**Background**

We build toys for a large toy brand, which reopens our price every year. It wants a remote control stunt car for children of six and up, sold boxed with a handset and a charger that already exist. Children tire of cars that only drive. This one has to tumble, rear up and keep going after a bad landing. It is a cheap product, and every assembly minute counts.

**Goals**

- On command, roll over sideways, and rear up and stay standing on its tail.
- Carry on from any landing without being picked up.
- Change its heading on command; it need not follow a line.
- Reach 1.5 m/s on a hard floor.
- Play for 20 minutes on a charge.
- Catch the eye with bright surfaces, light and sound.

**Constraints**

- 100,000 cars a year.
- Parked size within 170 mm long, 160 mm wide and 150 mm high; mass up to 500 g.
- Handset: 27 MHz, two levers, each forward, off and reverse. Range at least 6 m.
- Supply: 4.8 V, rechargeable in the car. The charger gives 0.15 A through a 3.5 x 1.35 mm barrel plug, centre positive.
- Knocks: 40 N backward on a front wheel and 40 N upward on a rear wheel. A child leans on the roof with 100 N.
- A child will hold or twist whatever turns; this must not break it.
- EN 71-1 and EN 62115. The batteries are reached only with a tool, and their cover withstands a 50 N pull. Wheels and outside trim withstand 90 N.
- Indoor use on hard floors and carpet, with dust and hair.
- No part may depend on a single source if a standard one will do.

The designer's answer:

Positions are in mm: x forward from the rear axle, z up from the floor.

**1. What the stunts ask for**

The handset gives two reversible commands, so there are two motors. One must drive and rear the car up; the other must roll it. I plan on 445 g, or 4.4 N, with the centre of mass about 23 mm ahead of the rear axle. Holding the nose up about that axle takes 4.4 N x 0.023 m = 0.10 N m. A 9 g knock is 0.445 kg x 88 m/s² = 39 N, which agrees with the brief's 40 N.

**2. Rolling over: the front wheels are the lever**

Separate left and right drives would steer well but can't throw the car sideways. A flipping arm under the belly can, but it needs its own room and reach beside four wheels. Instead, both front wheels sit on a beam that turns endlessly about the car's long axis. The tyres sweep a radius of about 75 mm round an axis 33.5 mm above the floor, so each pass lifts the nose by some 41 mm.

The front carries 4.4 x 23/83 = 1.2 N. Lifting it on one tyre, 71 mm out, takes 0.085 N m. The price is steering: there is none, and the car changes its heading by tumbling.

The spin axis dips 15 degrees toward the nose. Level, the gearbox would reach back to x = 28 and cut into the battery bay, whose front wall ends at 33.2. Tilted, it passes over the bay.

**3. Standing on the tail**

Two rollers on a fin meet the floor after 91 degrees of backward pitch. The battery door curves round the end cells, so the tail stays within about 31 mm of the axle. With 33.5 mm tyres that leaves some 2.5 mm to the floor, of which tyre sag may take just over half.

The four AA nickel cells lie side by side, 58.2 x 51.5 x 14.7 mm, under the axle. Stacked two by two they would be 29 mm high and reach z = 44, through the axle.

**4. Two gear trains from one motor size**

Both motors are 260-size brushed types: 10,000 rpm free, 10 mN m at stall and 2.5 mN m lasting. I count 0.9 for each gear pair.

| | Drive | Beam |
|---|---|---|
| Pairs | 8:36, 10:44 | 8:48, 10:25, 10:25 |
| Ratio | 19.8 | 37.5 |
| Free speed | 505 rpm | 267 rpm |
| Stall torque | 0.15 N m, rounded down | 0.27 N m |
| Needed | 0.10 N m | 0.085 N m |

A single drive pair would need a 158-tooth wheel, 79 mm across at module 0.5 and larger than the tyre. In the beam train every pair has a 14 mm centre distance, so the idler turns loose on the spin shaft itself and saves a pin.

A sagging pack takes about a quarter off the stall torque. The drive then has little in hand, so the car rears up when it is thrown into forward while backing. That reversal puts up to 0.25 N m on the axle: 0.25/0.011 = 23 N on the last teeth, which are 3.45 mm wide in mesh. From rest it would only drive off, as the throw needs a reverse run of about 0.5 m/s. So the receiver's decoder is a common microcontroller, programmed to make that run and the throw after two quick pushes forward. The motor can push with over 2 N. If the tyres hold only 1 N of it, 0.5 m/s takes 0.445 x 0.5/1 = 0.22 s, and undoing the first push some 0.15 s more, so the run lasts 0.4 s. A stronger motor would rear it up at every start, and it could no longer just drive off.

Nylon and acetal gears alternate, so no gear runs on its own material. Closed cases are there to keep hair out.

**5. A beam that children will grab**

A ramp clutch in the beam's ball is meant to let go at about 0.3 N m, just over the motor's stall torque. At that torque the last beam gear sees 0.3/0.010 = 30 N on teeth 5 mm wide. The spring gives 3.9 N/mm x 5.6 mm = 22 N. On 38 degree ramps that alone holds 22 x 0.007 x 0.78 = 0.12 N m. Friction must give the rest, so the spring is to be matched to the slip measured.

A 40 N knock on a front wheel, 55 mm out, bends the spin shaft with 2.2 N m. At its 4 mm section that is at most 2200/6.28 = 350 MPa, against a yield of 650 MPa.

The drive has no clutch. A twisted rear wheel turns its motor backward through the gears. That saves parts but leaves a hard jerk to the teeth. This stays open: their strength must be worked out, and a clutch added if it falls short. A held wheel or beam stalls its motor, which has its own cut-out.

**6. Wheels and shafts**

- **Tyres:** blown hollow from soft PVC. Solid ones would hold about 65 cm³ each, some 310 g in all, and take the car past 500 g.
- **Hubs:** ABS, with five ribs that drive the tyre. An inner rim is cemented in behind it.
- **Fixing:** sleeve and hub press onto a rolled knurl, 2.7 mm over its crests. Screws or nuts would add four pieces.
- **Rear axle:** 3 mm steel in plastic bushes. A 40 N knock acts 22.4 mm outside the bush's middle: 896/2.65 = 340 MPa. On the tyre's outer edge it acts 27 mm beyond the shaft's 2.5 mm step: up to 1080/1.53 = 700 MPa, over the yield. The sleeve's share must be worked out, or the step thickened.
- **Front wheels:** each turns with a headed stub shaft trapped between the beam halves. The knock gives it 870/2.65 = 330 MPa, and its step is the same.

**7. Shell, light and sound**

The chassis and gear cases are black ABS. Body and trim are metallised ABS, some under blue or gold lacquer. The clear canopy and its fin are one polycarbonate piece. Four lamps shine through a bright reflector under it, four more light the wheels, and one lights the fin. The speaker sits behind slots in the right side.

**8. Wires and bought parts**

No wire crosses the spinning joint, because the front lamps sit on the fixed nose. The receiver stands across the rear, and a printed aerial stands in the fin. The supply plug has three ways and the motor plugs two, so they can't be exchanged. With the switch off, the pack is joined to the charging socket. Nothing ends the charge, so the cells are sized to bear a night of it. Cells of 0.6 Ah would do for the play time, but 0.15/0.6 is a quarter of the capacity each hour, where nickel cells bear about a tenth for a night: a car forgotten overnight could overheat its pack. With 2 Ah it is 0.15/2 = 0.075. For longer charging, about 0.05 is usual for nickel-metal hydride, so the cell makers must confirm 0.075, or a timer must end the charge. These cells are no larger, but add 45 g and cost more. Cells take in about 1.4 times what they give back, so filling an empty pack takes 1.4 x 2/0.15 = 19 hours, yet 20 minutes of play use only 0.43 Ah, which is back in about four. A full pack left on charge gives off 0.15 x 5.8 = 0.9 W, and how warm that makes the closed bay is to be tested. Cells, switch, pins, clip, washer and the 23 tapping screws are common types; the motors are a common size with knurled shafts.

**Making, at 100,000 a year**

- Housings, gears, hubs, rollers and trim: injection moulded. Walls are mostly 1.2 to 1.4 mm, with draft. Gears are gated where the mark touches nothing.
- Axle, spin shaft and stub shafts: cold headed from wire and knurled. Bores must pass over the ends.
- Roller pin: cut wire, knurled.
- Tyres: blow moulded, parted on the centre rib.
- Clutch spring: coiled wire.
- Boards: etched, placed and soldered.

**Assembly**

1. Press the pinions on the motors and the gear on the axle; close the rear gearbox with two screws.
2. Build gear, dog, ring, spring, washer and clip onto the spin shaft.
3. Build the wheels; press the front ones on their stub shafts.
4. Close the beam round its shafts and slide the idler on.
5. Lay motor and lay gear in the nose tub, lower the beam so that its gears roll into mesh, and fit the lid.
6. Fit the charging socket to the lower chassis from below, then switch, gearboxes, receiver and wheel lamps from above.
7. Add the upper chassis, then the finished top, with four screws from below.
8. Press on the rear sleeves and wheels with the far end backed up. Fit pack and door.

For service, one captive screw frees the door. With door and pack out, four more free the top, whose lead has slack for unplugging. Pressed wheels are not meant to come off.

**Check against the brief**

| Target | Verdict |
|---|---|
| 170 x 160 x 150 mm | met with the beam level: 150 x 142 x 134.5 |
| 500 g | met by estimate: 445 g |
| Sideways roll, recovery from any landing | to be tested |
| Rear up and stay standing | to be tested; from rest, two quick pushes set off the reverse run of about 0.5 m/s that it needs |
| Change of heading | to be tested; by tumbling only, and where it points afterward is chance |
| 1.5 m/s | to be tested; 505 rpm gives 1.77 m/s free |
| 20 minutes | to be tested; 2 Ah at 1.3 A gives 92 |
| Light, sound and bright surfaces | met |
| Handset, 6 m | two reversible channels met; range to be tested |
| 4.8 V, charging in the car | met for voltage and plug, and for a night's charge at 0.075 of the capacity each hour, under a tenth; not shown for longer; warmth in the closed bay to be tested |
| 40 N on wheels | shafts met by calculation for a knock at the tyre's middle, at most 350 of 650 MPa; on its outer edge the 2.5 mm steps may yield, which must be settled first; knocks there and plastic parts to be tested |
| 100 N on roof | to be tested |
| Held or twisted parts | to be tested; the clutch's torque depends on friction, and the drive has no clutch |
| Tool for the batteries | met: a cross-recess screw locks the door |
| 50 N on door | to be tested; two tabs, two hooks and a screw hold it |
| 90 N on wheels and trim | to be tested; the hubs rely on a press fit and the nose caps on cement |
| EN 71-1, EN 62115 as a whole | to be tested |
| Dust and hair | to be tested; the gears are enclosed |
| Standard parts | met for tapping screws, pins, clip, washer and cells; the door's waisted screw and the motors' knurled shafts narrow the choice, and each needs a second source |
| Low cost | not costed; parts and assembly minutes must be worked out before release |

design.py (build123d, millimetres) builds the pieces and their assembly, and ends with product, the parts list, where each made piece names the folder of its shop programs. Its other words: bodies: what moves as one, the first standing still; joins: how the copies of a body hold; joints: a tree, each at 0 in the pose drawn; holds_by: the pair that keeps a setting, or hand, or load; couples: gears, screws, belts and cables; rolls: how it runs on the floor; rocks: how it rocks; springs: their two ends; cables: drawn only; order: each copy with the way it comes from, and how far; show: about six seconds of the product at work; along: threaded on before the wire is fixed; yearly: how many are made in a year; spec: the ratings, loads, sizes and flows of such a product; drives: what moves each axis. Part 1 of 3:

FILE: design.py
"""Radio-controlled stunt car: a driven rear axle, and a front beam that spins about a tilted axis."""

from functools import cache
from math import acos, cos, exp, hypot, pi, radians, sin, sqrt, tan

from build123d import *

# x runs forward from the rear axle, y to the car's left, z up from the floor.

# Axes
AXLE_Z, WHEELBASE, TRACK = 33.5, 83, 110
TILT = 15  # the spin axis dips toward the nose; the car has no steering, and changes its course by tumbling
ROLLER_X, ROLLER_Z, WHEELIE = -21, 124.3, 91.4
NOSE = Location((WHEELBASE, 0, AXLE_Z), (0, TILT, 0))  # x along the spin axis, y along the beam

# Mouldings, shafts and screws
WALL, THIN = 1.4, 1.2
DRAFT, DEEP_DRAFT, PIN_DRAFT = 1, 0.6, 0.8
SHUT_DRAFT = 4  # sides of a notch, where the halves of the mould shut on each other
ROUND, THIN_ROUND, ROOT = WALL / 2, THIN / 2, 0.35  # radii of inside corners: between walls, between thin ones, and at the root of a rib
GAP = 0.15  # between mouldings that only meet
SHAFT_D, SPIN_SHAFT_D, PIN_D, SHAFT_END = 3, 4, 2, 0.3
LEAD, HEX_GRIP = 0.3, 0.04  # lead-in of a bore, and press fit across the flats of a hexagon
PLAY, GEAR_PLAY, GRIP = 0.25, 0.15, 0.08  # on the diameter: running fit, that of a gear or its shaft, and press fit on a knurl
KNURL_PITCH, KNURL_RISE = 0.5, 0.2  # rolled straight knurl: its crests stand so much over the diameter drawn, and cut into the bore
SCREW_D, PILOT_D, CLEAR_D, BOSS_D, WELL_D = 2.2, 1.85, 2.5, 4.6, 4.9
SHORT_SCREW, MID_SCREW, LONG_SCREW = 6.5, 9.5, 16

# Wheels; z is outward from the middle of the tyre
TYRE_R, TYRE_W, TYRE_WALL, CROWN_R, TREADS, BLOW_D = 33.5, 32, 1, 32.8, 10, 1.6
BEAD_R, BEAD_Z, BEAD_RISE = 17, 13, 0.3
KEYS, KEY_W, KEY_H, KEY_TURN = 5, 2.4, 1.2, 187  # ribs on the barrel that drive the tyre, in grooves of its bore
FLANGE_R, HUB_Z, DISH_Z, DISH_T, SPOKES = 20, 14.8, 9.2, 2, 5
SLEEVE_GRIP, HUB_GRIP = 0.06, 0.03  # ABS bears less strain than acetal; the knurl stands proud of the shaft and does the holding
RIM_R, RIM_SPIGOT, BARREL_IN, BARREL_LEAD = 19, 3, 15.85, 0.5  # inner rim, and the barrel's chamfer that clears its fillet
WINDOW_IN, WINDOW_OUT, WINDOW_W = 9.3, 15.5, 9.6
SLEEVE_Y, SLEEVE_D, SLEEVE_ROUND, SLEEVE_HEX, SLEEVE_AF = 35.3, 5.8, 10.7, 11, 6
SEAT_Y, SEAT_D, SLEEVE_SEAT = 44, 2.5, 9  # a shaft's end is stepped down for its knurl; the sleeve stops on the step and grips so far
AXLE_HALF, STUB_Y, STUB_HEAD_D, STUB_HEAD_H = 62.5, 18.6, 5.5, 1.2
BUSH_D, BUSH_L, BUSH_FLANGE_D, BUSH_FLANGE_T, BUSH_Y = 4.5, 5, 7.5, 0.75, 34.35  # bushes of the rear axle
ROLLER_R, ROLLER_W, ROLLER_Y, ROLLER_PIN_D, ROLLER_PIN_L = 10.2, 10.4, 13.6, 2.5, 32
ROLLER_WINDOW = (3.6, 5.7, 20)  # inner and outer radius, and half the angle

# Gears; the two slow pairs of the spin train have the coarser teeth
MODULE, COARSE, PRESSURE, BACKLASH, SHIFT = 0.5, 0.8, 20, 0.05, 0.3
PINION_T, PINION_W, HUB_WALL, GEAR_RIM = 8, 4, 1.8, 1.4
REAR_BIG_T, REAR_SMALL_T, AXLE_T = 36, 10, 44  # 19.8 to 1
IDLER_T, SPIN_SMALL_T, SPIN_BIG_T = 48, 10, 25  # 37.5 to 1: 8:48, then 10:25 twice
GATE_R, GATE_WELL_D, GATE_WELL_H = 6, 2.2, 0.5  # axle gear and rear lay gear are gated in a well of the web
THRUST_H = 0.25  # pads in the rear gearbox, which keep those webs off its walls
# Where each gear's teeth and hubs end, along its axis
REAR_LAY_STEPS, AXLE_GEAR_STEPS = (3.95, 6.05), (THRUST_H, 3.7, 6.3)
IDLER_STEPS, SPIN_LAY_STEPS, OUTPUT_STEPS = (3.2, 5.7, 6.4), (6.5, 9.2), (0.3, 5.3, 5.45)
# Each output gear sits on a hexagon of its shaft, against a collar: across the flats, and the collar's diameter and width
AXLE_SEAT, OUTPUT_SEAT = (3.4, 4.6, 1), (4.6, 6, 0.8)

# 260-size motor, 10000 rpm and 10 mN m at stall on 4.8 V
MOTOR_D, MOTOR_FLATS, MOTOR_L, MOTOR_CAP = 24, 18.3, 27, 5
MOTOR_BOSS_D, MOTOR_BOSS_H, MOTOR_SHAFT_L, MOTOR_TAB, MOTOR_TAB_X = 6.2, 1.6, 7, 2.5, 8

# Chassis
SEAM_Z, REAR_X, SIDE_Y, CORNER_R = 39, -29.6, 33.5, 3
CHASSIS_PLAN = [(REAR_X, SIDE_Y), (47, SIDE_Y), (53.5, 31)]
BAY_Z, BAY_TOP, FLOOR_Z, BAY_FRONT, BAY_SIDE = 13.9, 30.3, 31.5, 31.8, 1.6  # battery bay
TRAY_Z, TRAY_SLOPE = 23.9, 5
WELL_X, WELL_Y, WELL_Z = 13.7, 22, 18.6  # pit for the axle gear
TOWER, TOWER_Z, POST = (-22, 26), 60, (44, 29.2)  # the four body screws
CELL_D, WRAP, PACK_W, PACK_X, PACK_Y = 14.5, 0.1, 51.5, 2.5, -5.65  # four AA (IEC HR6) cells of the largest size in a shrink sleeve
TROUGH_R, DOOR_SLIDE = 7.5, 2.2  # the door curves round the end cells, so the tail stays within R 31 of the axle in a wheelie
DOOR_TABS, DOOR_TAB_W = (PACK_X - 18.5, PACK_X + 18.5), 6
HOOKS, HOOK_L, HOOK_H, HOOK_NOSE = (-22, 20), 8, 5, 2  # y of the two hooks that hold the door's rear lip
DOOR_SCREW, DOOR_SINK, DOOR_BOSS_Z = (23.5, 26.2), 2, 20.5
CAPTIVE_D, CAPTIVE_L, CAPTIVE_THREAD, WAIST_D, INSERT_D, INSERT_L = 2, 8, 3.2, 1.5, 3, 4  # M2 screw and its brass insert
NICHE_X, NICHE_Y, NICHE_Z, LEAD_HOLE = (3.3, 30.5), (-28.4, -9.2), 34.8, (27.5, -12)  # over the pack, for its plug and the slack of the lead
SOCKET, SOCKET_L, SOCKET_W, SOCKET_H, SOCKET_WALL, PLUG_GRIP = (7.4, -24.8), 12, 6.8, 4.4, 0.6, 7
PLUG_DEEP, BARB = 6, 0.35
JACK, JACK_D, JACK_FLATS, JACK_L, JACK_PIN, JACK_DEEP = (42, -13.9), 8, 7.3, 12, 1.3, 9  # charging socket for a 3.5 x 1.35 barrel plug
JACK_FLANGE, JACK_NUT, JACK_TAG, JACK_TAG_PITCH, JACK_PANEL = (10.2, 1.5), (10, 2), (1.6, 0.3, 5), 2.6, 2
REAR_LAMPS = ((7.5, -1), (-16.5, 1))  # x and side
FLANK_RIBS = ((41.8, 43, 0.8, 27.5), (44.3, 45.5, 0.7, 28), (42.4, 46, 1, 36.5))  # from x, to x, height and lower end
VENTS, VENT_X, VENT_PITCH, VENT_W, VENT_Z, VENT_R, STEP_Z = 7, -5, 3, 1.2, 55, 36.3, 52
WEB_X, WEB_H, WEB_INSET = (26, 41.5), 5.5, 0.9
SWITCH, SWITCH_Z, SWITCH_EARS, SWITCH_TRAVEL, LEVER_L = (41.8, -21.5), FLOOR_Z, 15, 3, 11.8
BOARD_X, BOARD_W, BOARD_H, BOARD_T = -25, 39, 32, 1.6
SPEAKER, SPEAKER_D, SPEAKER_H = (4, 55), 20, 4

# Rear gearbox; x forward and y up from the axle, z inward from the cover's face
CASE_Y, CASE_SPLIT, CASE_W, CASE_SEAT, CASE_POCKET = 31.3, 3.4, 9, 10.2, 26
CASE_R, CASE_FRONT, CASE_TOP, CASE_STEP = 13.2, 28, 24.6, 2
REAR = Plane((0, CASE_Y, AXLE_Z), (1, 0, 0), (0, -1, 0)).location
LAY_ANGLE = 75
LAY_PIN = tuple(MODULE * (REAR_SMALL_T + AXLE_T) / 2 * f(radians(LAY_ANGLE)) for f in (cos, sin))
REAR_MOTOR = (LAY_PIN[0] + MODULE * (PINION_T + REAR_BIG_T) / 2, LAY_PIN[1])
CASE_SCREWS, EAR, EAR_T = ((-9.4, 20.8), (24.2, 13)), (-8.5, 4.5, 13), 1.6

# Nose and spin gearbox, in NOSE
NOSE_FRONT, LOBE_R, LOBE_Y, LOBE_H, LAMP_Y = -7, 9.5, 31, 12.4, 29
LOBE_X = NOSE_FRONT - LOBE_R
HUMP_R, HUMP_FRONT, HUMP_REAR, HUMP_LEFT, HUMP_RIGHT = 14.3, -14.5, -54.9, 24.8, -9.5
SPIN_Y = MODULE * (PINION_T + IDLER_T) / 2  # motor on the left, lay pin on the right
BULKHEAD_X, BEARING_W, JOURNAL_D, SPIN_MOTOR_X = -22.2, 2.3, 4.5, -23.5
OUTPUT_X, IDLER_X, LAY_X = -8.65, -15.05, -8.75  # front faces of the three gears
SHAFT_REAR, SHAFT_FRONT, LAY_PIN_X, LAY_PIN_L = HUMP_REAR, 10, -7, 18
LID_SCREWS = ((-11.3, 23.2), (-11.3, -23.2), (-48, -5.7), (-29.5, -5.7))
FEET, FOOT_D, FOOT_Z, LAMP_LEAD_Y = ((-41, 20), (-41, -3)), 6, -18.3, 26.4

# Beam, in NOSE
BALL_R, BALL_X, NECK_R, NECK_X, BEAM_Y = 13.7, 7.5, 12.3, -5.6, 34.4
ARM_ROOT, ARM_END = (4.4, 8, 9.2), (0.7, BEAM_Y, 6.1)  # x, y and radius
BUMPS = ((2.6, 19, 6.9, 3.6), (1.6, 26.6, 6.4, 2.3), (1.1, 31.6, 6, 1.6))  # x, y, z and radius
KNOB, KNOB_R, KNOB_H, KNOB_SEAT = (7, 29.6), 4.9, 5.5, 3.2
SNOUT_X, SNOUT_R, SNOUT_H, SNOUT_SEAT, SNOUT_BLEND = 12.4, 5.9, 17.8, 3.2, 2

# Slip clutch in the ball: with the friction of ramps and lugs, 22 N of spring hold 0.27 N m, and let a knock go at 0.3
DOG_X, DOG_L, DOG_T, DOG_COLLAR, CLUTCH_D, RING_T = -3.6, 9, 1.9, 0.2, 17, 2.2
RAMPS, RAMP_R, RAMP_H, RAMP_LAND, RAMP_ANGLE, LUG_W, LUG_R = 10, 5.5, 0.8, 0.5, 38, 3, 10.4
SPRING_D, SPRING_WIRE, SPRING_COILS, SPRING_FREE, SPRING_L = 10.4, 0.9, 2, 11.3, 5.7
WASHER_D, WASHER_HOLE, WASHER_T, CLIP_D, CLIP_T, GROOVE_D = 12, 4.3, 1, 7, 0.6, 3.2  # ISO 7093 M4 and DIN 6799 3.2
SPRING_X = DOG_X + DOG_T + RING_T
CLIP_X = SPRING_X + SPRING_L + WASHER_T

# Body
ARCH_X, ARCH_Z, ARCH_R, FLARE_Y, FLARE_REAR = -4, 31.5, 39.2, 40.4, -24.8
DECK_R, DECK_SLOPE, TAIL_Z, TAIL_SILL = 41.3, 9, 69.7, 64.6
DECK_X, DECK_Z = ARCH_X + DECK_R * sin(radians(DECK_SLOPE)), ARCH_Z + DECK_R * cos(radians(DECK_SLOPE))
SILL_Z, SILL_SLOPE, SILL_END = 39.6, 14, 62
BODY_REAR, BODY_REAR_Y = -29.3, 32.9
# x and y on the deck's edge, how far the flank swells out below it in x and y, and over what depth
BODY_ROWS = [(-10, 33.3, 0, 0, 9), (9, 33.8, 0, 0, 9), (23, 33.9, 0, 0.3, 12), (36, 31.8, 0.3, 3.2, 15), (47, 27.3, 2, 7, 14),
             (55, 20.5, 5, 8.5, 9), (61, 12.7, 8, 7, 7), (65, 6, 10.5, 3.5, 5.5), (68, 0, 12.4, 0, 4.2)]
DOMES, DOME_Y = ((79, 3.1), (67, 2.3), (56.5, 1.5), (47, 1.3)), 36.2  # angle round the arch and radius
BAR_X, BAR_R, BAR_Y, BAR_Z, BAR_EDGE, BAR_PEG = 69.1, 10.3, 31.2, 55.3, 7, (69, 5)
TONGUE, TONGUE_Z, TONGUE_T = [(66, 14.5), (72, 12), (75.5, 9), (78.5, 5.8), (80.3, 3.6), (82, 2.8)], 48.3, 1.3
CAP, CAP_Z, CAP_D, TURRET_D = (72.6, 20.4), 57.2, 8, 10.4

# Cockpit and canopy; SEAT is the plane on which the canopy stands
DECK = Location((DECK_X, 0, DECK_Z), (0, DECK_SLOPE, 0))
SEAT = DECK * Pos(0, 0, THIN)
RIM_PLAN = [(-8, 29), (9, 32.2), (23, 32.9), (36, 30.7), (47, 25.6), (54.2, 18), (58.7, 9), (60.3, 0)]
BOWL_X, BOWL_A, BOWL_B, BOWL_DEPTH = 25.5, 22, 27, 4.2  # in SEAT
HUMP_X, HUMP_L, HUMP_W, HUMP_Z, HUMP_SLOPE = 17, 23, 14, 79.5, 22  # the seat, in the middle of the bowl
PLINTH_X, PLINTH_Y = -29.1, 14
STACK, STACK_R, STACK_Z, STACK_H = (-11.8, 28.6), 8.2, 77.2, 9.4  # exhaust ornaments
COVER_R, COVER_Z, COVER_SLANT, COVER_TURN = 10.6, 91, 30, 52
COVER_STEP, COVER_INSET = 2, 1.5  # the raised oval on each cover
HOOP_X, HOOP_Z, HOOP_R, HOOP_W, HOOP_FOOT, HOOP_Y, STUDS, STUD_PITCH = -0.6, 67.4, 27.7, 4, 84, 20.4, 8, 13.4
CANOPY_WALL, SINK = 1.4, 6
# x in SEAT, half width and height of the dome's elliptic sections, whose centres lie SINK under the seat
DOME_ROWS = [(-21.5, 7, 4.5), (-20, 14, 12), (-17, 20.5, 20), (-12.5, 25.5, 27), (-6, 29, 31.2), (2, 31.3, 32.1), (11, 32.6, 32.2), (20, 33.2, 31.3),
             (29, 32.7, 28.7), (37.5, 30.4, 24.8), (45, 26.3, 19.8), (51, 21, 15), (55.5, 15, 10.2), (58, 9.5, 6), (59.2, 5, 3)]
LENS_X, LENS_A, LENS_B, FACET, FACET_H = 29.6, 22, 24, 3.7, 0.55
FIN_X, FIN_LEAN, FIN_Y, FIN_TOP, FIN_NOSE, FIN_BLEND = -28.8, 6, 6.4, 131, (-0.6, 99.5), 5
SHOULDER_Z, SHOULDER_Y, SHOULDER_X = 109, 11, (-22.6, -5.6)
TAIL_SCREW, NOSE_SCREW_X = (-20.3, 18.3), 54  # the canopy's three screws
AERIAL_Z, AERIAL_L, AERIAL_W, AERIAL_T, AERIAL_HOLE_X = 88, 30, 10, 1, -19
LIGHT_X, LIGHT_Z, LIGHT_L, LIGHT_W = 16, 60.6, 22, 38  # light board
LIGHT_LEDS, LIGHT_SCREW_Y = (6.5, 11.8), 15.5

# Plugs and wire holes on the boards, in each board's own x and y
PORTS = {"spin": (14.1, 12.9), "drive": (5, 12.9), "top": (-4.2, 13.2), "speaker": (-14.8, 13.2),
         "battery": (12.5, -11.6), "wheel lamps": (1.5, -10.4), "nose lamps": (-10.4, -10.4)}
PLUG_H, SIGNAL_PLUG_H, POWER_PITCH, SIGNAL_PITCH, HOLE_PITCH, WIRE_PITCH = 7, 5, 2.5, 1.5, 2.54, 3.4
LIGHT_PORTS, AERIAL_PORT = ((-8.5, -3.5), (-8.5, 3.5)), (0, -12.5)

SIDES = (-1, 1)
BASE = (Align.CENTER, Align.CENTER, Align.MIN)
CUT, KEEP = Mode.SUBTRACT, Mode.INTERSECT


def polar(radius, angle):
    return radius * cos(radians(angle)), radius * sin(radians(angle))


def both_sides(half):
    """A closed outline from its left half."""
    return [*((x, -y) for x, y in half if y), *reversed(half)]


def pin(d, z0, z1, at=(0, 0), draft=DRAFT):
    """A round boss or core pin, d across at z0, that narrows toward z1; a negative draft widens it."""
    plane, length = Plane((*at, z0), (1, 0, 0), (0, 0, z1 - z0)), abs(z1 - z0)
    return Solid.make_cone(d / 2, d / 2 - length * tan(radians(draft)), length, plane) if draft else Solid.make_cylinder(d / 2, length, plane)


def pilot(z0, z1, at):
    """The hole that a tapping screw enters at z0."""
    return pin(PILOT_D, z0, z1, at, PIN_DRAFT)


def bore(d, start, way, length):
    return Solid.make_cylinder(d / 2, length, Plane(start, z_dir=way))


def lead_in(d, z, way):
    """The chamfer at the mouth z of a bore that runs up (way 1) or down."""
    return pin(d + 2 * LEAD, z, z + way * (LEAD + 0.1), draft=45)


def drafted(outline, z0, z1, inset=0.0, draft=DRAFT):
    """A flat outline, drawn in by inset, as a solid from z0 that narrows toward z1; a negative draft widens it."""
    wire = outline.faces()[0].outer_wire()
    ends = [(wire.offset_2d(-k, Kind.INTERSECTION) if k else wire).moved(Pos(0, 0, z)) for z, k in ((z0, inset), (z1, inset + abs(z1 - z0) * tan(radians(draft))))]
    return Solid.make_loft(ends, ruled=True) if draft else Solid.extrude(Face(ends[0]), (0, 0, z1 - z0))


def outline(points, radius=0):
    """A polygon with rounded corners; a third number gives a corner a radius of its own."""
    corners, arcs = [Vector(*p[:2]) for p in points], []
    for k, (corner, point) in enumerate(zip(corners, points)):
        r = point[2] if len(point) > 2 else radius
        back, ahead = ((corners[j % len(corners)] - corner).normalized() for j in (k - 1, k + 1))
        half = acos(back.dot(ahead)) / 2
        arcs.append((corner + back * (r / tan(half)), corner + (back + ahead).normalized() * (r / sin(half) - r), corner + ahead * (r / tan(half))))
    edges = []
    for arc, after in zip(arcs, arcs[1:] + arcs[:1]):
        if arc[0] != arc[2]:
            edges.append(Edge.make_three_point_arc(*arc))
        edges.append(Edge.make_line(arc[2], after[0]))
    return Face(Wire(edges))


def rib(x0, x1, y0, y1, z0, z1, draft=DRAFT):
    """A rib or pad with its root at z0."""
    (x0, x1), (y0, y1), lean = sorted((x0, x1)), sorted((y0, y1)), abs(z1 - z0) * tan(radians(draft))
    ends = [Wire.make_polygon([(x0 + k, y0 + k, z), (x1 - k, y0 + k, z), (x1 - k, y1 - k, z), (x0 + k, y1 - k, z)]) for z, k in ((z0, 0), (z1, lean))]
    return Solid.make_loft(ends, ruled=True)


def rounded(room, end, radius=ROUND):
    """A room with the edges of its top (end 1) or its bottom (end -1) rounded."""
    return room.solid().fillet(radius, room.faces().filter_by(GeomType.PLANE).sort_by(Axis((0, 0, 0), (0, 0, end)))[-1].edges())


def corners(solid, hollow=False):
    """The sharp edges of a solid: its ridges, or its hollow corners."""
    normals = {}
    for face in solid.faces():
        for edge in face.edges():
            normals.setdefault(edge, []).append(face.normal_at(edge @ 0.5))
    return [edge for edge, (a, b) in normals.items() if a.get_angle(b) > 20 and solid.is_inside(edge @ 0.5 + (a - b).normalized() * 0.05) == hollow]


def off_level(edges, z):
    """The edges that leave the level z, on which a room is open."""
    return [edge for edge in edges if abs(edge.center().Z - z) > 0.1]


def under(place):
    """All that lies under the XY plane of a place."""
    return Solid.make_box(400, 400, 200, Plane((-200, -200, -200))).moved(place)


def across(points, half=60):
    """A side view, x and z, drawn out across the car."""
    return Solid.extrude(Face(Wire.make_polygon([(x, -half, z) for x, z in points])), (0, 2 * half, 0))


def seat_z(x, place=SEAT):
    return place.position.Z - (x - place.position.X) * tan(radians(DECK_SLOPE))


def tray_z(x):
    return TRAY_Z - (x - BAY_FRONT - WALL) * tan(radians(TRAY_SLOPE))


def on(place, *point):
    return tuple((place * Pos(*point)).position)


# ---------------------------------------------------------------- wheels
@cache
def tyre_section(wall=0.0):
    """Half the tyre's section, radius and z, from the crown round the side wall to the bore."""
    w = wall
    with BuildLine(Plane.XZ) as line:
        Spline((CROWN_R - w, 0), (CROWN_R - 0.9 - w, 7.5), (CROWN_R - 3.3 - 0.7 * w, 13 - 0.7 * w), (24, TYRE_W / 2 - w),
               (FLANGE_R + 0.3 + 0.6 * w, BEAD_Z + 0.6 - 0.8 * w), tangents=[(-0.03, 1), (-0.8, -1)])
        Line((FLANGE_R + 0.3 + 0.6 * w, BEAD_Z + 0.6 - 0.8 * w), (FLANGE_R - 0.6 + 0.1 * w, BEAD_Z + 0.2 - w))
        RadiusArc((FLANGE_R - 0.6 + 0.1 * w, BEAD_Z + 0.2 - w), (BEAD_R + BEAD_RISE + w, BEAD_Z - 2), -2.3 + w)
        Line((BEAD_R + BEAD_RISE + w, BEAD_Z - 2), (BEAD_R + w, 0))
    return line.line


def keys(grow, z0, z1, draft, turn=0):
    key = rib(BEAD_R - 0.6, BEAD_R + KEY_H + grow, -KEY_W / 2 - grow, KEY_W / 2 + grow, z0, z1, draft)
    return [key.rotate(Axis.Z, turn + 360 * k / KEYS) for k in range(KEYS)]


def tyre_ring(wall=0.0):
    half = tyre_section(wall)
    with BuildPart() as ring:
        add(Solid.revolve(Face(Wire([*half.edges(), *half.mirror(Plane.XY).edges()])), 360, Axis.Z))
        for side in SIDES:
            add(keys(wall + 0.05, 0, side * TYRE_W / 2, -1.5), mode=CUT)
    return ring.part


def tread_rib(path, width, height, lean=1.0):
    """A leaf-shaped rib through (share of the section, angle) places on the tyre's skin; lean widens its flank toward the parting."""
    skin, sections = tyre_section().edges().sort_by(SortBy.LENGTH).filter_by(GeomType.BSPLINE)[0], []
    spots = [(skin.position_at(share).rotate(Axis.Z, angle), skin.tangent_at(share).cross(Vector(0, -1, 0)).rotate(Axis.Z, angle)) for share, angle in path]
    for k, (spot, out) in enumerate(spots):
        ahead = spots[min(k + 1, len(spots) - 1)][0] - spots[max(k - 1, 0)][0]
        side, size = ahead.cross(out).normalized(), 0.35 + 0.65 * sin(pi * k / (len(spots) - 1))
        feet = [spot + side * way * width * size * (lean if side.Z * way < 0 else 1) - out * 0.3 for way in (1, -1)]
        sections.append(Wire.make_polygon([feet[0], spot + out * (height * size + 0.05), feet[1]]))
    return Solid.make_loft(sections)


@cache
def tyre_outside():
    step = 360 / TREADS
    swept = tread_rib([(0.12 + 0.085 * k, 44 - 10.5 * k) for k in range(5)], 1.5, 0.42, 2.3)
    pair = [tread_rib([(0.44 + 0.1 * k, angle) for k in range(4)], 1.2, 0.45) for angle in (-7.5, -2.5)]
    with BuildPart() as tyre:
        add(tyre_ring())
        with BuildSketch(Plane.XZ):  # centre rib, on the parting line
            Polygon((CROWN_R - 0.5, -1.4), (TYRE_R, -0.5), (TYRE_R, 0.5), (CROWN_R - 0.5, 1.4), align=None)
        revolve(axis=Axis.Z)
        left = [r.rotate(Axis.Z, k * step) for r in (swept, *pair) for k in range(TREADS)]
        add(left + [r.mirror(Plane.XY) for r in left])
        add(bore(BLOW_D + 2 * TYRE_WALL, (CROWN_R - 1, 0, 0), (1, 0, 0), TYRE_R - CROWN_R + 0.9))  # pip of the blow needle
    return tyre.part


def make_tyre():
    with BuildPart() as tyre:
        add(tyre_outside())
        add(tyre_ring(TYRE_WALL), mode=CUT)
        add(bore(BLOW_D, (CROWN_R - 2, 0, 0), (1, 0, 0), 4), mode=CUT)  # blow hole
    return tyre.part


def hexagon(across_flats):
    with BuildSketch() as sketch:
        RegularPolygon(across_flats / 2, 6, major_radius=False)
    return sketch.sketch


def make_hub():
    mouth, lean = SLEEVE_Y + SLEEVE_ROUND - TRACK / 2, BEAD_Z * tan(radians(DEEP_DRAFT))
    with BuildPart() as hub:
        with BuildSketch(Plane.XZ):  # barrel, flange and dished face
            with BuildLine():
                Polyline((3, DISH_Z - DISH_T), (BARREL_IN - 2 * lean, BEAD_Z + 0.5 - DISH_T), (BARREL_IN, BARREL_LEAD - BEAD_Z - 0.1),
                         (BARREL_IN + BARREL_LEAD, -BEAD_Z - 0.1), (BEAD_R - lean, -BEAD_Z - 0.1), (BEAD_R + lean, BEAD_Z + 0.03),
                         (FLANGE_R, BEAD_Z + 0.55), (FLANGE_R - 0.02, HUB_Z - 0.7))
                RadiusArc((FLANGE_R - 0.02, HUB_Z - 0.7), (FLANGE_R - 0.7, HUB_Z), -0.72)
                Polyline((FLANGE_R - 0.7, HUB_Z), (BEAD_R, HUB_Z), (BEAD_R - 0.7, HUB_Z - 1.1), (3, DISH_Z), (3, DISH_Z - DISH_T))
            make_face()
        revolve(axis=Axis.Z)
        add(keys(0.18, BEAD_Z + 0.35, 3 - BEAD_Z, PIN_DRAFT, KEY_TURN))
        add(pin(9.6, DISH_Z, mouth, draft=DEEP_DRAFT))
        add(pin(6.2, DISH_Z - 1, DISH_Z + 1.4, draft=3))
        add([pin(1.8, DISH_Z - 0.5, DISH_Z + 1.2, polar(3, 60 * k), 3) for k in range(6)])  # wheel nuts
        with BuildSketch(mode=Mode.PRIVATE) as window:
            edge = sqrt(WINDOW_OUT**2 - (WINDOW_W / 2) ** 2)
            with BuildLine():
                ThreePointArc((edge, -WINDOW_W / 2), (WINDOW_OUT, 0), (edge, WINDOW_W / 2))
                Line((edge, WINDOW_W / 2), (WINDOW_IN + 1.5, 2.6))
                ThreePointArc((WINDOW_IN + 1.5, 2.6), (WINDOW_IN, 0), (WINDOW_IN + 1.5, -2.6))
                Line((WINDOW_IN + 1.5, -2.6), (edge, -WINDOW_W / 2))
            make_face()
        add([drafted(window.sketch, 0, HUB_Z, draft=0).rotate(Axis.Z, 360 * k / SPOKES) for k in range(SPOKES)], mode=CUT)
        floor = mouth + SLEEVE_HEX + 0.2  # clear of the sleeve's end
        add(drafted(hexagon(SLEEVE_AF + 0.1), mouth, floor, draft=DEEP_DRAFT), mode=CUT)
        add(drafted(hexagon(SLEEVE_AF + 0.1 + 2 * LEAD), mouth, mouth + LEAD + 0.1, draft=45), mode=CUT)
        add(pin(SEAT_D - HUB_GRIP, mouth, AXLE_HALF - TRACK / 2, draft=0), mode=CUT)  # on the knurl beyond the sleeve, up to the shaft's end
        add(lead_in(SEAT_D - HUB_GRIP, floor, 1), mode=CUT)
        add(pin(1.2, 0, HUB_Z, draft=0), mode=CUT)  # lets the air out
    return hub.part


def make_hub_rim():
    """The inner flange, cemented into the barrel behind the tyre."""
    seat, spigot = -BEAD_Z - 0.1, BARREL_IN - 0.06
    with BuildPart() as rim:
        with BuildSketch(Plane.XZ) as section:
            Polygon((RIM_R, seat - 0.1), (BEAD_R + 0.2, seat), (spigot, seat), (spigot, seat + RIM_SPIGOT - 0.4), (BARREL_IN - 0.3, seat + RIM_SPIGOT),
                    (BARREL_IN - 1.1, seat + RIM_SPIGOT), (BARREL_IN - 1.2, seat - THIN), (RIM_R - 0.05, seat - THIN), align=None)
            fillet(section.vertices().sort_by_distance((spigot, seat))[0], THIN_ROUND)
        revolve(axis=Axis.Z)
    return rim.part


def make_wheel_sleeve():
    step, end = SEAT_Y - SLEEVE_Y, SLEEVE_ROUND + SLEEVE_HEX
    with BuildPart() as sleeve:
        add(pin(SLEEVE_D, SLEEVE_ROUND, 0, draft=PIN_DRAFT))
        add(drafted(hexagon(SLEEVE_AF), SLEEVE_ROUND, end, draft=DEEP_DRAFT))
        add(pin(SEAT_D - SLEEVE_GRIP, 0, end, draft=0), mode=CUT)
        add([pin(SHAFT_D + 0.05, step, 0, draft=-PIN_DRAFT), pin(SHAFT_D, step, step + 0.4, draft=45)], mode=CUT)  # its cone stops on the shaft's step
        add(pin(SEAT_D + KNURL_RISE + 0.1, step + SLEEVE_SEAT, end, draft=-PIN_DRAFT), mode=CUT)  # relief, clear of the knurl
    return sleeve.part


def turned(profile):
    """A shaft from its half section: radius and z, from the axis round to the axis."""
    with BuildPart() as rod:
        with BuildSketch(Plane.XZ):
            Polygon(*profile, align=None)
        revolve(axis=Axis.Z)
    return rod.part


def wheel_seat(zero):
    """The half section of a shaft's stepped end; the shaft's z = 0 lies at y = zero."""
    r, seat, step, end = SHAFT_D / 2, SEAT_D / 2, SEAT_Y - zero, AXLE_HALF - zero
    return [(r, step), (seat, step + r - seat), (seat, end - SHAFT_END), (seat - SHAFT_END, end), (0, end)]


def gear_seat(seat, collar, length, r0, r1):
    """The half section of a collar that ends at z = collar and of the round over the hexagon beyond it, between shanks of radius r0 and r1."""
    flats, d, width = seat
    corner = flats / 2 / cos(radians(30))
    return [(r0, collar - width), (d / 2, collar - width), (d / 2, collar), (corner, collar), (corner, collar + length - corner + r1), (r1, collar + length)]


def hexagon_flats(seat, collar, length):
    """What the six flats take off that round."""
    return pin(10, collar, collar + length, draft=0) - drafted(hexagon(seat[0]), collar, collar + length, draft=0)


AXLE_COLLAR, AXLE_HEX = CASE_Y - THIN - GAP - AXLE_GEAR_STEPS[-1], AXLE_GEAR_STEPS[-1] - LEAD
OUTPUT_COLLAR, OUTPUT_HEX = OUTPUT_X - OUTPUT_STEPS[-1], OUTPUT_STEPS[-1]


def axle_profile():
    """z is the car's y."""
    end = wheel_seat(0)
    return [*((r, -z) for r, z in end[::-1]), *gear_seat(AXLE_SEAT, AXLE_COLLAR, AXLE_HEX, SHAFT_D / 2, SHAFT_D / 2), *end]


def spin_shaft_profile():
    """z is x in NOSE: idler, collar, hexagon, front journal, and the clutch's seat ahead of its shoulder."""
    r, journal, e = SPIN_SHAFT_D / 2, JOURNAL_D / 2, SHAFT_END
    return [(0, SHAFT_REAR), (r - e, SHAFT_REAR), (r, SHAFT_REAR + e), *gear_seat(OUTPUT_SEAT, OUTPUT_COLLAR, OUTPUT_HEX, r, journal),
            (journal, DOG_X), (r, DOG_X + journal - r), (r, SHAFT_FRONT - e), (r - e, SHAFT_FRONT), (0, SHAFT_FRONT)]


def make_rear_axle():
    with BuildPart() as axle:
        add(turned(axle_profile()))
        add(hexagon_flats(AXLE_SEAT, AXLE_COLLAR, AXLE_HEX), mode=CUT)
    return axle.part


def make_spin_shaft():
    with BuildPart() as rod:
        add(turned(spin_shaft_profile()))
        add(hexagon_flats(OUTPUT_SEAT, OUTPUT_COLLAR, OUTPUT_HEX), mode=CUT)
        with BuildSketch(Plane.XY.offset(CLIP_X - 0.05)):  # groove for the clip
            Circle(SPIN_SHAFT_D)
            Circle(GROOVE_D / 2, mode=CUT)
        extrude(amount=CLIP_T + 0.05, mode=CUT)
    return rod.part


def make_roller_pin():
    with BuildPart() as rod:
        Cylinder(ROLLER_PIN_D / 2, ROLLER_PIN_L, align=BASE)
        chamfer(rod.edges().filter_by(GeomType.CIRCLE), SHAFT_END)
    return rod.part


def make_stub_shaft():
    with BuildPart() as stub:
        add(turned([(0, 0), (SHAFT_D / 2, 0), *wheel_seat(STUB_Y)]))
        Cylinder(STUB_HEAD_D / 2, STUB_HEAD_H, align=BASE)
        fillet(stub.edges().filter_by(GeomType.CIRCLE).group_by(SortBy.RADIUS)[-1], SHAFT_END)
    return stub.part


def make_roller():
    r, w = ROLLER_R, ROLLER_W / 2
    with BuildPart() as roller:
        with BuildSketch(Plane.XZ):  # crowned rim, sunk face and dimpled boss, cored from the inner side
            with BuildLine():
                Polyline((0, w - 1.2), (1, w - 0.6), (1.6, w - 0.6), (2.4, w - 1.8), (5.8, w - 1.8), (6.5, w), (r - 2.4, w))
                RadiusArc((r - 2.4, w), (r - 0.2, w - 2), 2.3)
                Polyline((r - 0.2, w - 2), (r, 0), (r - 0.2, 1.2 - w))
                RadiusArc((r - 0.2, 1.2 - w), (r - 1.3, -w), 1.3)
                Polyline((r - 1.3, -w), (r - 1.7, -w), (r - 1.9, w - 2.4), (r - 2.8, w - 1.5), (7.2, w - 3.1),
                         (2.6, w - 3.1), (2.4, -w - 1), (0, -w - 1), (0, w - 1.2))
            make_face()
        revolve(axis=Axis.Z)
        inner, outer, half = ROLLER_WINDOW
        with BuildSketch():  # four windows
            with PolarLocations(0, 4, start_angle=45):
                Polygon((0, 0), polar(r, -half), polar(r, half), align=None)
            Circle(outer, mode=KEEP)
            Circle(inner, mode=CUT)
        extrude(amount=w, mode=CUT)
        add([pin(ROLLER_PIN_D - GRIP, -w - 1, ROLLER_PIN_L / 2 - ROLLER_Y, draft=0), lead_in(ROLLER_PIN_D - GRIP, -w - 1, 1)], mode=CUT)
    return roller.part


# ---------------------------------------------------------------- gears
def teeth(count, shift, module):
    """Involute teeth, the first one along x; a pinion's tips are shortened, to keep a land."""
    pitch, angle = module * count / 2, radians(PRESSURE)
    base, root = pitch * cos(angle), pitch - module * (1.25 - shift)
    tip = pitch + module * (shift + (0.9 if shift > 0 else 1))
    start = max(base, root)

    def flank(k, side, r):
        roll = acos(min(base / r, 1))
        half = (pi / 2 + 2 * shift * tan(angle)) / count - BACKLASH / (2 * pitch) + tan(angle) - angle - tan(roll) + roll
        return Vector(r * cos(2 * pi * k / count + side * half), r * sin(2 * pi * k / count + side * half))

    edges = []
    for k in range(count):
        for side in SIDES:
            edges.append(Edge.make_three_point_arc(*(flank(k, side, r) for r in (start, (start + tip) / 2, tip))))
            if start > root:
                edges.append(Edge.make_line(flank(k, side, root), flank(k, side, start)))
        edges += [Edge.make_line(flank(k, -1, tip), flank(k, 1, tip)), Edge.make_line(flank(k, 1, root), flank(k + 1, -1, root))]
    return Face(Wire(edges))


def spur(count, shift, z0, z1, module=MODULE):
    return Solid.extrude(teeth(count, shift, module).moved(Pos(0, 0, z0)), (0, 0, z1 - z0))


def web_recess(count, hub_d, z0, z1, module=MODULE):
    """The ring that is cored out between a wheel's hub and its rim."""
    return pin(module * (count - 2.5 - 2 * SHIFT) - 2 * GEAR_RIM, z0, z1, draft=5) - pin(hub_d, z0, z1, draft=-5)


def gate_well(z, way):
    """The dimple in the face z of a web that lies above (way 1) or below it."""
    return pin(GATE_WELL_D, z, z + way * GATE_WELL_H, (0, GATE_R), 20)


def hexagon_bore(seat, end):
    """The bore of an output gear, which goes on its shaft with the end z = end first."""
    flats = seat[0] - HEX_GRIP
    return [drafted(hexagon(flats), 0, end, draft=0), drafted(hexagon(flats + 2 * LEAD), end, end - LEAD - 0.1, draft=45)]


def meshed(turn, count, other, toward):
    """The turn of a wheel that meshes with one of count teeth, seen from it in the direction toward."""
    return toward + 180 + 180 / other - (turn - toward) * count / other


def make_pinion():
    with BuildPart() as gear:
        add(spur(PINION_T, SHIFT, 0, PINION_W))
        add(pin(PIN_D - GRIP, 0, PINION_W, draft=0), mode=CUT)
    return gear.part


def make_rear_lay_gear():
    step, face = REAR_LAY_STEPS
    with BuildPart() as gear:
        add(spur(REAR_SMALL_T, SHIFT, 0, step))
        add(spur(REAR_BIG_T, -SHIFT, step, face))
        add([pin(PIN_D + GEAR_PLAY, 0, face, draft=0), gate_well(face, -1)], mode=CUT)
    return gear.part


def make_axle_gear():
    (web, face, end), hub_d = AXLE_GEAR_STEPS, AXLE_SEAT[0] + 2 * HUB_WALL
    with BuildPart() as gear:
        add(spur(AXLE_T, -SHIFT, web, face))
        add(web_recess(AXLE_T, hub_d, face, face / 2), mode=CUT)
        add(pin(hub_d, face, end))
        add([*hexagon_bore(AXLE_SEAT, end), gate_well(web, 1)], mode=CUT)
    return gear.part


def make_spin_idler():
    (step, face, end), hub_d = IDLER_STEPS, SPIN_SHAFT_D + 2 * HUB_WALL
    with BuildPart() as gear:
        add(spur(SPIN_SMALL_T, SHIFT, 0, step, COARSE))
        add(spur(IDLER_T, -SHIFT, step, face))
        add(web_recess(IDLER_T, hub_d, face, face - 1), mode=CUT)
        add(pin(hub_d, face, end))
        add(pin(SPIN_SHAFT_D + GEAR_PLAY, 0, end, draft=0), mode=CUT)
    return gear.part


def make_spin_lay_gear():
    step, end = SPIN_LAY_STEPS
    with BuildPart() as gear:
        add(spur(SPIN_SMALL_T, SHIFT, 0, step, COARSE))
        add(spur(SPIN_BIG_T, -SHIFT, step, end, COARSE))
        add(web_recess(SPIN_BIG_T, PIN_D + 2 * HUB_WALL, end, end - 1.2, COARSE), mode=CUT)
        add(pin(PIN_D + GEAR_PLAY, 0, end, draft=0), mode=CUT)
    return gear.part


def make_spin_output_gear():
    (collar, face, end), hub_d = OUTPUT_STEPS, OUTPUT_SEAT[0] + 2 * HUB_WALL
    with BuildPart() as gear:
        add(spur(SPIN_BIG_T, -SHIFT, collar, face, COARSE))
        add(web_recess(SPIN_BIG_T, hub_d, face, collar + 2, COARSE), mode=CUT)
        add([pin(hub_d, face, end), pin(hub_d + 1, collar, 0, draft=60)])  # the thrust collar's cone leads it in behind the wall
        add(hexagon_bore(OUTPUT_SEAT, end), mode=CUT)
    return gear.part


# ---------------------------------------------------------------- slip clutch
def ramps(z, inner):
    """The clutch's radial ridges, from an inner radius outward, with flanks that rise from z."""
    top, foot = RAMP_LAND / 2, RAMP_LAND / 2 + (RAMP_H + 0.1) / tan(radians(RAMP_ANGLE))
    section = Wire.make_polygon([(inner, -foot, z - 0.1), (inner, foot, z - 0.1), (inner, top, z + RAMP_H), (inner, -top, z + RAMP_H)])
    return [Solid.extrude(Face(section), (CLUTCH_D / 2, 0, 0)).rotate(Axis.Z, 360 * (k + 0.5) / RAMPS) for k in range(RAMPS)]


def make_clutch_dog():
    hub_d = SPIN_SHAFT_D + 2 * HUB_WALL
    with BuildPart() as dog:
        add(pin(CLUTCH_D + 2, DOG_COLLAR, DOG_T, draft=0))
        add(ramps(DOG_T, RAMP_R))
        add(pin(CLUTCH_D, DOG_COLLAR, DOG_L), mode=KEEP)
        add([pin(hub_d, DOG_T, DOG_L, draft=PIN_DRAFT), pin(hub_d, DOG_COLLAR, 0)])
        add([pin(SPIN_SHAFT_D - GRIP, 0, DOG_L, draft=0), pin(JOURNAL_D, 0, 0.4, draft=45)], mode=CUT)  # its cone stops on the journal's shoulder
    return dog.part


def make_clutch_ring():
    """It slides on the dog's hub, and its two lugs turn the beam."""
    with BuildPart() as ring:
        with BuildSketch() as plan:
            Rectangle(2 * LUG_R, LUG_W)
            chamfer(plan.vertices(), 0.4)  # lead-in to the guides
            Circle(CLUTCH_D / 2)
            Circle((SPIN_SHAFT_D + PLAY) / 2 + HUB_WALL, mode=CUT)
        extrude(amount=RING_T)
        add(ramps(0.05, RAMP_R - 0.2), mode=CUT)
    return ring.part


def make_clutch_spring():
    with BuildPart() as spring:
        with BuildSketch():
            Circle(SPRING_D / 2)
            Circle(SPRING_D / 2 - SPRING_WIRE, mode=CUT)
        extrude(amount=SPRING_L)
    return spring.part


# ---------------------------------------------------------------- beam
def ball(radius, centre):
    return Solid.make_sphere(radius, Plane(centre, (0, 0, -1), (1, 0, 0)))


def capsule(radius, height, at):
    """An upright boss with a domed top; at is the middle of its foot."""
    r = radius - max(height - radius, 0) * tan(radians(2))
    with BuildPart() as boss:
        with BuildSketch(Plane.XZ):
            with BuildLine():
                dome = CenterArc((0, height - r), r, 3, 82)
                Polyline(dome @ 1, (0, (dome @ 1).Y), (0, 0), (radius + 0.01, 0), dome @ 0)
            make_face()
        revolve(axis=Axis.Z)
    return boss.part.moved(Pos(*at) * Rot(0, 0, 180))


@cache
def beam_body(wall=0.0):
    """Ball, neck and arms above the seam; with a wall, the room inside them."""
    with BuildPart() as body:
        with BuildSketch(Plane.XZ):
            reach = sqrt((BALL_R - wall) ** 2 - (NECK_R - wall) ** 2)
            with BuildLine():
                Polyline((BALL_X + BALL_R - wall, 0), (NECK_X + wall, 0), (NECK_X + wall + 0.2, wall - NECK_R), (BALL_X - reach, wall - NECK_R))
                ThreePointArc((BALL_X - reach, wall - NECK_R), (BALL_X, wall - BALL_R), (BALL_X + BALL_R - wall, 0))
            make_face()
        revolve(axis=Axis.X)
        for side in SIDES:
            ends = [Wire.make_circle(r - wall, Plane((x, side * (y + 1), 0), (0, 0, -1), (0, 1, 0))) for x, y, r in (ARM_ROOT, ARM_END)]
            add(Solid.make_loft(ends, ruled=True))
        add(rib(-30, 30, wall - BEAM_Y, BEAM_Y - wall, 0, 30), mode=KEEP)
    return body.part


def beam_seats():
    """Half bearings for the stub shafts and the spin shaft."""
    return [*(bore(SHAFT_D + PLAY, (0, side * (STUB_Y + 0.5), 0), (0, side, 0), BEAM_Y) for side in SIDES),
            bore(SPIN_SHAFT_D + GEAR_PLAY, (SHAFT_FRONT + 0.2, 0, 0), (-1, 0, 0), 20), bore(JOURNAL_D + GEAR_PLAY, (0, 0, 0), (-1, 0, 0), 10)]

def beam_half():
    """What both halves share: the skin, and inside it the bosses and the ribs that trap stub shafts and clutch."""
    seat = CLIP_X + CLIP_T + 0.3
    with BuildPart(mode=Mode.PRIVATE) as room:
        add(beam_body(WALL))
        for side in SIDES:
            head = side * (STUB_Y - 0.2), side * (STUB_Y + STUB_HEAD_H + 0.2)
            add([rib(-12, 12, y, y + way * 1.5, 0, 9, -DEEP_DRAFT) for y, way in zip(head, (-side, side))], mode=CUT)
            add(pin(WELL_D + 2.2, 0, 9, (KNOB[0], side * KNOB[1]), -DRAFT), mode=CUT)
            add(rib(-12, 12, side * (BEAM_Y - 2.3), side * BEAM_Y, 0, 9, -DEEP_DRAFT), mode=CUT)  # outer bearing of the stub shaft
            add(rib(SPRING_X - RING_T - 0.3, SPRING_X + 2, side * (LUG_W + PLAY) / 2, side * (LUG_W / 2 + WALL), CLUTCH_D / 2 + 0.1, 14, -DRAFT), mode=CUT)  # lug guide
        add(rib(NECK_X, DOG_X - 0.04, -4.5, 4.5, 0, 14, -DEEP_DRAFT), mode=CUT)  # rear bearing, and thrust face of the dog
        add(rib(seat, seat + WALL, -7, 7, 0, 14, -DEEP_DRAFT), mode=CUT)  # front bearing
        add(pin(WELL_D + 2.6, 0, 14, (SNOUT_X, 0), -DRAFT), mode=CUT)
        add(rib(seat + 1, SNOUT_X, -3.2, 3.2, 0, 14, -DEEP_DRAFT), mode=CUT)
    with BuildPart() as half:
        add(beam_body())
        add(capsule(SNOUT_R, SNOUT_H, (SNOUT_X, 0)))
        fillet([edge for edge in half.edges(Select.NEW) if edge.center().Z > 1], SNOUT_BLEND)
        for side in SIDES:
            add(capsule(KNOB_R, KNOB_H, (KNOB[0], side * KNOB[1])))
            add([ball(r, (x, side * y, z - 0.15 * r)) - under(Pos(0, 0, z - r / 2)) for x, y, z, r in BUMPS])
        add(room.part, mode=CUT)
        add(beam_seats(), mode=CUT)
    return half.part


def make_beam_top():
    with BuildPart() as beam:
        add(beam_half())
        for at, seat, top in (((SNOUT_X, 0), SNOUT_SEAT, SNOUT_H), *(((KNOB[0], side * KNOB[1]), KNOB_SEAT, KNOB_H) for side in SIDES)):
            add([pin(CLEAR_D, 0, seat, at, 0), pin(WELL_D - 0.3, seat, top + 1, at, -DEEP_DRAFT)], mode=CUT)
        add([pin(4.4, 0, 1.9, (KNOB[0], side * KNOB[1]), 3) for side in SIDES], mode=CUT)  # for the spigots
    return beam.part


def make_beam_bottom():
    """Built the same way up as the top half, and turned over when it is fitted."""
    with BuildPart() as beam:
        add(beam_half())
        add([pin(4.3, 0, -1.9, (KNOB[0], side * KNOB[1]), 3) for side in SIDES])  # spigots
        add([pilot(-2, SHORT_SCREW - KNOB_SEAT + 0.6, (KNOB[0], side * KNOB[1])) for side in SIDES], mode=CUT)
        add(pilot(0, MID_SCREW - SNOUT_SEAT + 0.7, (SNOUT_X, 0)), mode=CUT)
        add(pin(WELL_D + 0.6, MID_SCREW - SNOUT_SEAT + 2, SNOUT_H + 1, (SNOUT_X, 0), -DRAFT), mode=CUT)  # cored from below
    return beam.part


# ---------------------------------------------------------------- nose and spin gearbox
def motor_section(grow=0.0):
    with BuildSketch() as section:
        Circle(MOTOR_D / 2 + grow)
        Rectangle(MOTOR_D + 10, MOTOR_FLATS + 2 * grow, mode=KEEP)
    return section.sketch


def nose_lobes(wall):
    with BuildSketch() as lobes:
        with Locations((LOBE_X, 0)):
            SlotOverall(2 * LOBE_Y, 2 * LOBE_R, rotation=90)
    return drafted(lobes.sketch, 0, LOBE_H - wall, wall)


def nose_arch(wall):
    with BuildPart() as arch:
        with BuildSketch(Plane.YZ.offset(HUMP_FRONT + 1)):
            with Locations((SPIN_Y / 2, 0)):
                SlotCenterToCenter(SPIN_Y, 2 * (HUMP_R - wall))
        extrude(amount=HUMP_REAR - HUMP_FRONT - 2)
    return arch.part


def nose_hump(wall):
    plan = outline([(HUMP_FRONT, -HUMP_R - 1), (HUMP_FRONT, HUMP_LEFT), (HUMP_REAR, HUMP_LEFT), (HUMP_REAR, HUMP_RIGHT),
                    (LOBE_X - 7.5, HUMP_RIGHT), (LOBE_X - 7.5, -HUMP_R - 1)])
    return nose_arch(wall) & drafted(plan, 0, HUMP_R + 1, wall)


@cache
def nose_body(wall=0.0):
    """The lamp lobes and the hump over motor and idler, above the seam; with a wall, the room inside."""
    with BuildPart() as body:
        add(nose_hump(wall))
        add(nose_lobes(wall))
    return body.part


@cache
def nose_room():
    """The room inside, on both sides of the bulkhead, with its corners and the roots of its ribs rounded."""
    bulkhead = rib(BULKHEAD_X, BULKHEAD_X - 1.15, -SPIN_Y - 2, LOBE_Y, 0, HUMP_R, -0.5)
    behind, ahead = (room.fillet(ROUND, off_level(corners(room), 0)) for room in (nose_hump(WALL) - bulkhead).solids().sort_by(Axis.X))
    bearing = rib(BULKHEAD_X - 0.5, BULKHEAD_X - BEARING_W, HUMP_RIGHT, 4, 0, HUMP_R, -0.5)  # middle bearing of the spin shaft
    cradles = [rib(x, x + 1.1, 3.4, HUMP_LEFT, 0, HUMP_R, -0.5) for x in (SPIN_MOTOR_X - 5, SPIN_MOTOR_X - MOTOR_L + MOTOR_CAP + 2)]
    stops = [rib(HUMP_REAR, SPIN_MOTOR_X - MOTOR_L - 0.3, y - 0.55, y + 0.55, 0, HUMP_R, -0.5) for y in (SPIN_Y - 6, SPIN_Y + 6)]  # behind the motor
    with BuildPart() as room:
        add(behind)
        for web in (*cradles, *stops, bearing):
            add(web, mode=CUT)
            fillet(off_level(room.edges(Select.NEW), 0), ROOT)
        add([ahead, rounded(nose_lobes(WALL), 1) - bulkhead - rib(HUMP_REAR, BULKHEAD_X - 0.5, HUMP_RIGHT + 1, LOBE_Y, 0, HUMP_R, 0)])
    return room.part


def nose_seats():
    """Half bores along the seam: spin shaft, lay pin, lamps and their leads."""
    return [bore(SPIN_SHAFT_D + GEAR_PLAY, (10, 0, 0), (-1, 0, 0), 80), bore(JOURNAL_D + GEAR_PLAY, (0, 0, 0), (-1, 0, 0), 12),
            bore(PIN_D + 0.04, (LAY_PIN_X + GAP, -SPIN_Y, 0), (-1, 0, 0), LAY_PIN_L + 2 * GAP),
            *(bore(2, (LOBE_X - 3, side * LAMP_LEAD_Y, 0), (-1, 0, 0), 9) for side in SIDES),
            *(bore(d, (LOBE_X, side * (LAMP_Y - 1), 0), (0, side, 0), length) for d, length in ((3.1, 20), (3.9, 2.05)) for side in SIDES)]


def thrust_rib(face, y, z):
    """It stands behind a gear's rim from the height z on, clear of the gate on the hub; its ramp leads the gear in."""
    side = across([(BULKHEAD_X - 0.5, z - 3), (face - GAP - 0.05, z), (face - GAP, HUMP_R), (BULKHEAD_X - 0.5, HUMP_R)])
    return side & rib(HUMP_REAR, 0, y - 0.5, y + 0.5, 0, HUMP_R, -0.5)


def nose_half(screw_boss_d):
    """Tub and lid are mirror images in what they share: walls, bulkhead, motor cradle and half bearings."""
    with BuildPart(mode=Mode.PRIVATE) as room:
        add(nose_room())
        add([thrust_rib(IDLER_X - IDLER_STEPS[1], 0, 9), thrust_rib(LAY_X - SPIN_LAY_STEPS[-1], -SPIN_Y, 7)], mode=CUT)
        add(rib(BULKHEAD_X - 0.5, LOBE_X - LOBE_R, -SPIN_Y - 1.9, HUMP_RIGHT + 1, 0, HUMP_R, -0.5), mode=CUT)  # seat of the lay pin
        add([pin(screw_boss_d, 0, HUMP_R, at, -PIN_DRAFT) for at in LID_SCREWS], mode=CUT)
        add([rib(x, NOSE_FRONT, y - 0.6, y + 0.6, 0, HUMP_R, -0.5) for x, y in LID_SCREWS[:2]], mode=CUT)  # each boss is tied to the nearest wall
        add([rib(x - 0.6, x + 0.6, y, HUMP_RIGHT, 0, HUMP_R, -0.5) for x, y in LID_SCREWS[2:]], mode=CUT)
    with BuildPart() as half:
        add(nose_body())
        for d, y in ((2 * NECK_R - 0.2, 0), (6, -SPIN_Y)):  # collar behind the beam, and the pad that deepens the lay pin's seat
            add(bore(d, (NOSE_FRONT - 0.9, y, 0), (1, 0, 0), 3) & rib(-20, NECK_X - 0.6, -20, 20, 0, 20))
        add(room.part, mode=CUT)
        flat = MOTOR_FLATS / 2 + 0.13
        add(bore(MOTOR_D + 0.1, (SPIN_MOTOR_X - 2, SPIN_Y, 0), (-1, 0, 0), MOTOR_L - 3) & rib(-60, 0, SPIN_Y - flat, SPIN_Y + flat, 0, 15, DEEP_DRAFT), mode=CUT)
        add(bore(MOTOR_BOSS_D + 0.05, (BULKHEAD_X + 1, SPIN_Y, 0), (-1, 0, 0), 3), mode=CUT)
        add(nose_seats(), mode=CUT)
    return half.part


def motor_lead_slot():
    return rib(HUMP_REAR - 2, HUMP_REAR + WALL + 1.2, SPIN_Y - 5, SPIN_Y + 2, 0, MOTOR_TAB_X + 1.5, SHUT_DRAFT)


def make_nose_lid():
    with BuildPart() as lid:
        add(nose_half(WELL_D + 2.2))
        for at in LID_SCREWS:
            add([pin(CLEAR_D, 0, WALL, at, 0), pin(WELL_D - 0.3, WALL, HUMP_R + 1, at, -DEEP_DRAFT)], mode=CUT)
        add(motor_lead_slot(), mode=CUT)
    return lid.part


def make_nose_tub():
    with BuildPart() as tub:
        add(nose_half(BOSS_D).mirror(Plane.XY))
        add([pin(FOOT_D, FOOT_Z + 6.5 + (y > 0) * 0.2, FOOT_Z, (x, y)) for x, y in FEET])
        add(bore(MOTOR_D + 0.6, (SPIN_MOTOR_X - 14, SPIN_Y, 0), (-1, 0, 0), 6.6) & rib(-60, 0, SPIN_Y, SPIN_Y + 9, 0, -15, 0), mode=CUT)
        add([pilot(0, WALL - LOBE_H + 2, at) for at in LID_SCREWS], mode=CUT)
        add([pilot(FOOT_Z, FOOT_Z + 5.7, at) for at in FEET], mode=CUT)
    return tub.part


# ---------------------------------------------------------------- rear gearbox
def case_outline():
    return outline([(-CASE_R, -CASE_R, 12), (CASE_R, -CASE_R, 12), (CASE_R, CASE_STEP, 2), (CASE_FRONT, CASE_STEP, 6.5),
                    (CASE_FRONT, CASE_TOP), (-CASE_R, CASE_TOP)], 3.8)


def make_gear_case():
    ear_x, ear_y, ear_z = EAR
    with BuildPart() as case:
        add(rib(-40, 40, -40, 40, CASE_SPLIT, CASE_W, 0))
        add(drafted(motor_section(1.5).moved(Pos(*REAR_MOTOR)), CASE_W - 0.5, CASE_POCKET, draft=0.7))
        fillet(case.edges(Select.NEW), THIN_ROUND)
        add(drafted(case_outline(), CASE_SPLIT, CASE_POCKET + 1, draft=PIN_DRAFT), mode=KEEP)
        add(rounded(drafted(motor_section(0.05).moved(Pos(*REAR_MOTOR)), CASE_SEAT, CASE_POCKET, draft=-DEEP_DRAFT), -1, THIN_ROUND), mode=CUT)
        add(rounded(drafted(case_outline(), CASE_SPLIT, CASE_W - THIN, THIN), 1, THIN_ROUND), mode=CUT)
        add([pin(5.8, CASE_W - 0.5, CASE_SPLIT, at) for at in CASE_SCREWS])
        add(pin(5, CASE_W - 0.5, CASE_W - THIN - THRUST_H, LAY_PIN))  # thrust pad of the lay gear
        add(pin(BOSS_D, CASE_W - 0.5, CASE_SEAT, CASE_SCREWS[0]))
        add(rib(ear_x - 3.4, ear_x + 3.4, ear_y - 0.04, ear_y + EAR_T + 0.04, CASE_W - 0.5, ear_z + 3, 0.5))
        add([bore(CLEAR_D, (ear_x, 0, ear_z), (0, 1, 0), 10), rib(ear_x - CLEAR_D / 2, ear_x + CLEAR_D / 2, 0, 10, ear_z, ear_z + 4, -2)], mode=CUT)
        add([pilot(CASE_SPLIT, CASE_SEAT - 1, at) for at in CASE_SCREWS], mode=CUT)
        for d, at in ((AXLE_SEAT[1] + 0.6, (0, 0)), (PIN_D + 0.04, LAY_PIN), (MOTOR_BOSS_D + 0.05, REAR_MOTOR)):
            add(pin(d, 0, CASE_SEAT + THIN_ROUND, at, 0), mode=CUT)
    return case.part


def make_gear_cover():
    with BuildPart() as cover:
        add(drafted(case_outline(), CASE_SPLIT, 0))
        add(drafted(case_outline(), CASE_SPLIT, THIN, THIN), mode=CUT)
        add([pin(7, 0.5, CASE_SPLIT, at) for at in CASE_SCREWS])
        add(pin(7.5, 0.5, THIN + THRUST_H))  # thrust pad of the axle gear
        add([s for at in CASE_SCREWS for s in (pin(WELL_D - 0.3, 2, 0, at, -DRAFT), pin(CLEAR_D, 2, CASE_SPLIT, at, 0))], mode=CUT)
        add([pin(BUSH_D + 0.04, 0, CASE_SPLIT, draft=0), pin(PIN_D + 0.04, 0, CASE_SPLIT, LAY_PIN, 0)], mode=CUT)
    return cover.part


# ---------------------------------------------------------------- chassis
def chassis_plan():
    return outline(both_sides(CHASSIS_PLAN), CORNER_R)


def foot_pad(at):
    """Where a foot of the nose tub stands on the tray: x and y."""
    return on(NOSE, *at, FOOT_Z - WALL / 2)[:2]


@cache
def battery_bay():
    """The room for the pack, and on each side of the axle gear's pit."""
    rear, side, pit, y = REAR_X + WALL, SIDE_Y - BAY_SIDE, WELL_X + WALL, WELL_Y - WALL
    plan = outline([(rear, -side), (BAY_FRONT, -side), (BAY_FRONT, side), (pit, side), (pit, y), (-pit, y), (-pit, side), (rear, side)], 1.5)
    return rounded(drafted(plan, BAY_TOP, BAY_Z - 3, draft=-DEEP_DRAFT), 1)


def trough(wall, y0, y1):
    """The room in the door between two values of y; with a wall, the door's outside."""
    r, half = TROUGH_R + wall, 1.5 * CELL_D + TROUGH_R + wall
    top = [(PACK_X + side * half, TRAY_Z + 0.5, 0) for side in SIDES]
    section = outline([*top, *((x, BAY_Z + WALL - wall, r) for x, _, _ in top[::-1])])
    return Solid.extrude(Plane.XZ.offset(-y0) * section, (0, y1 - y0, 0))
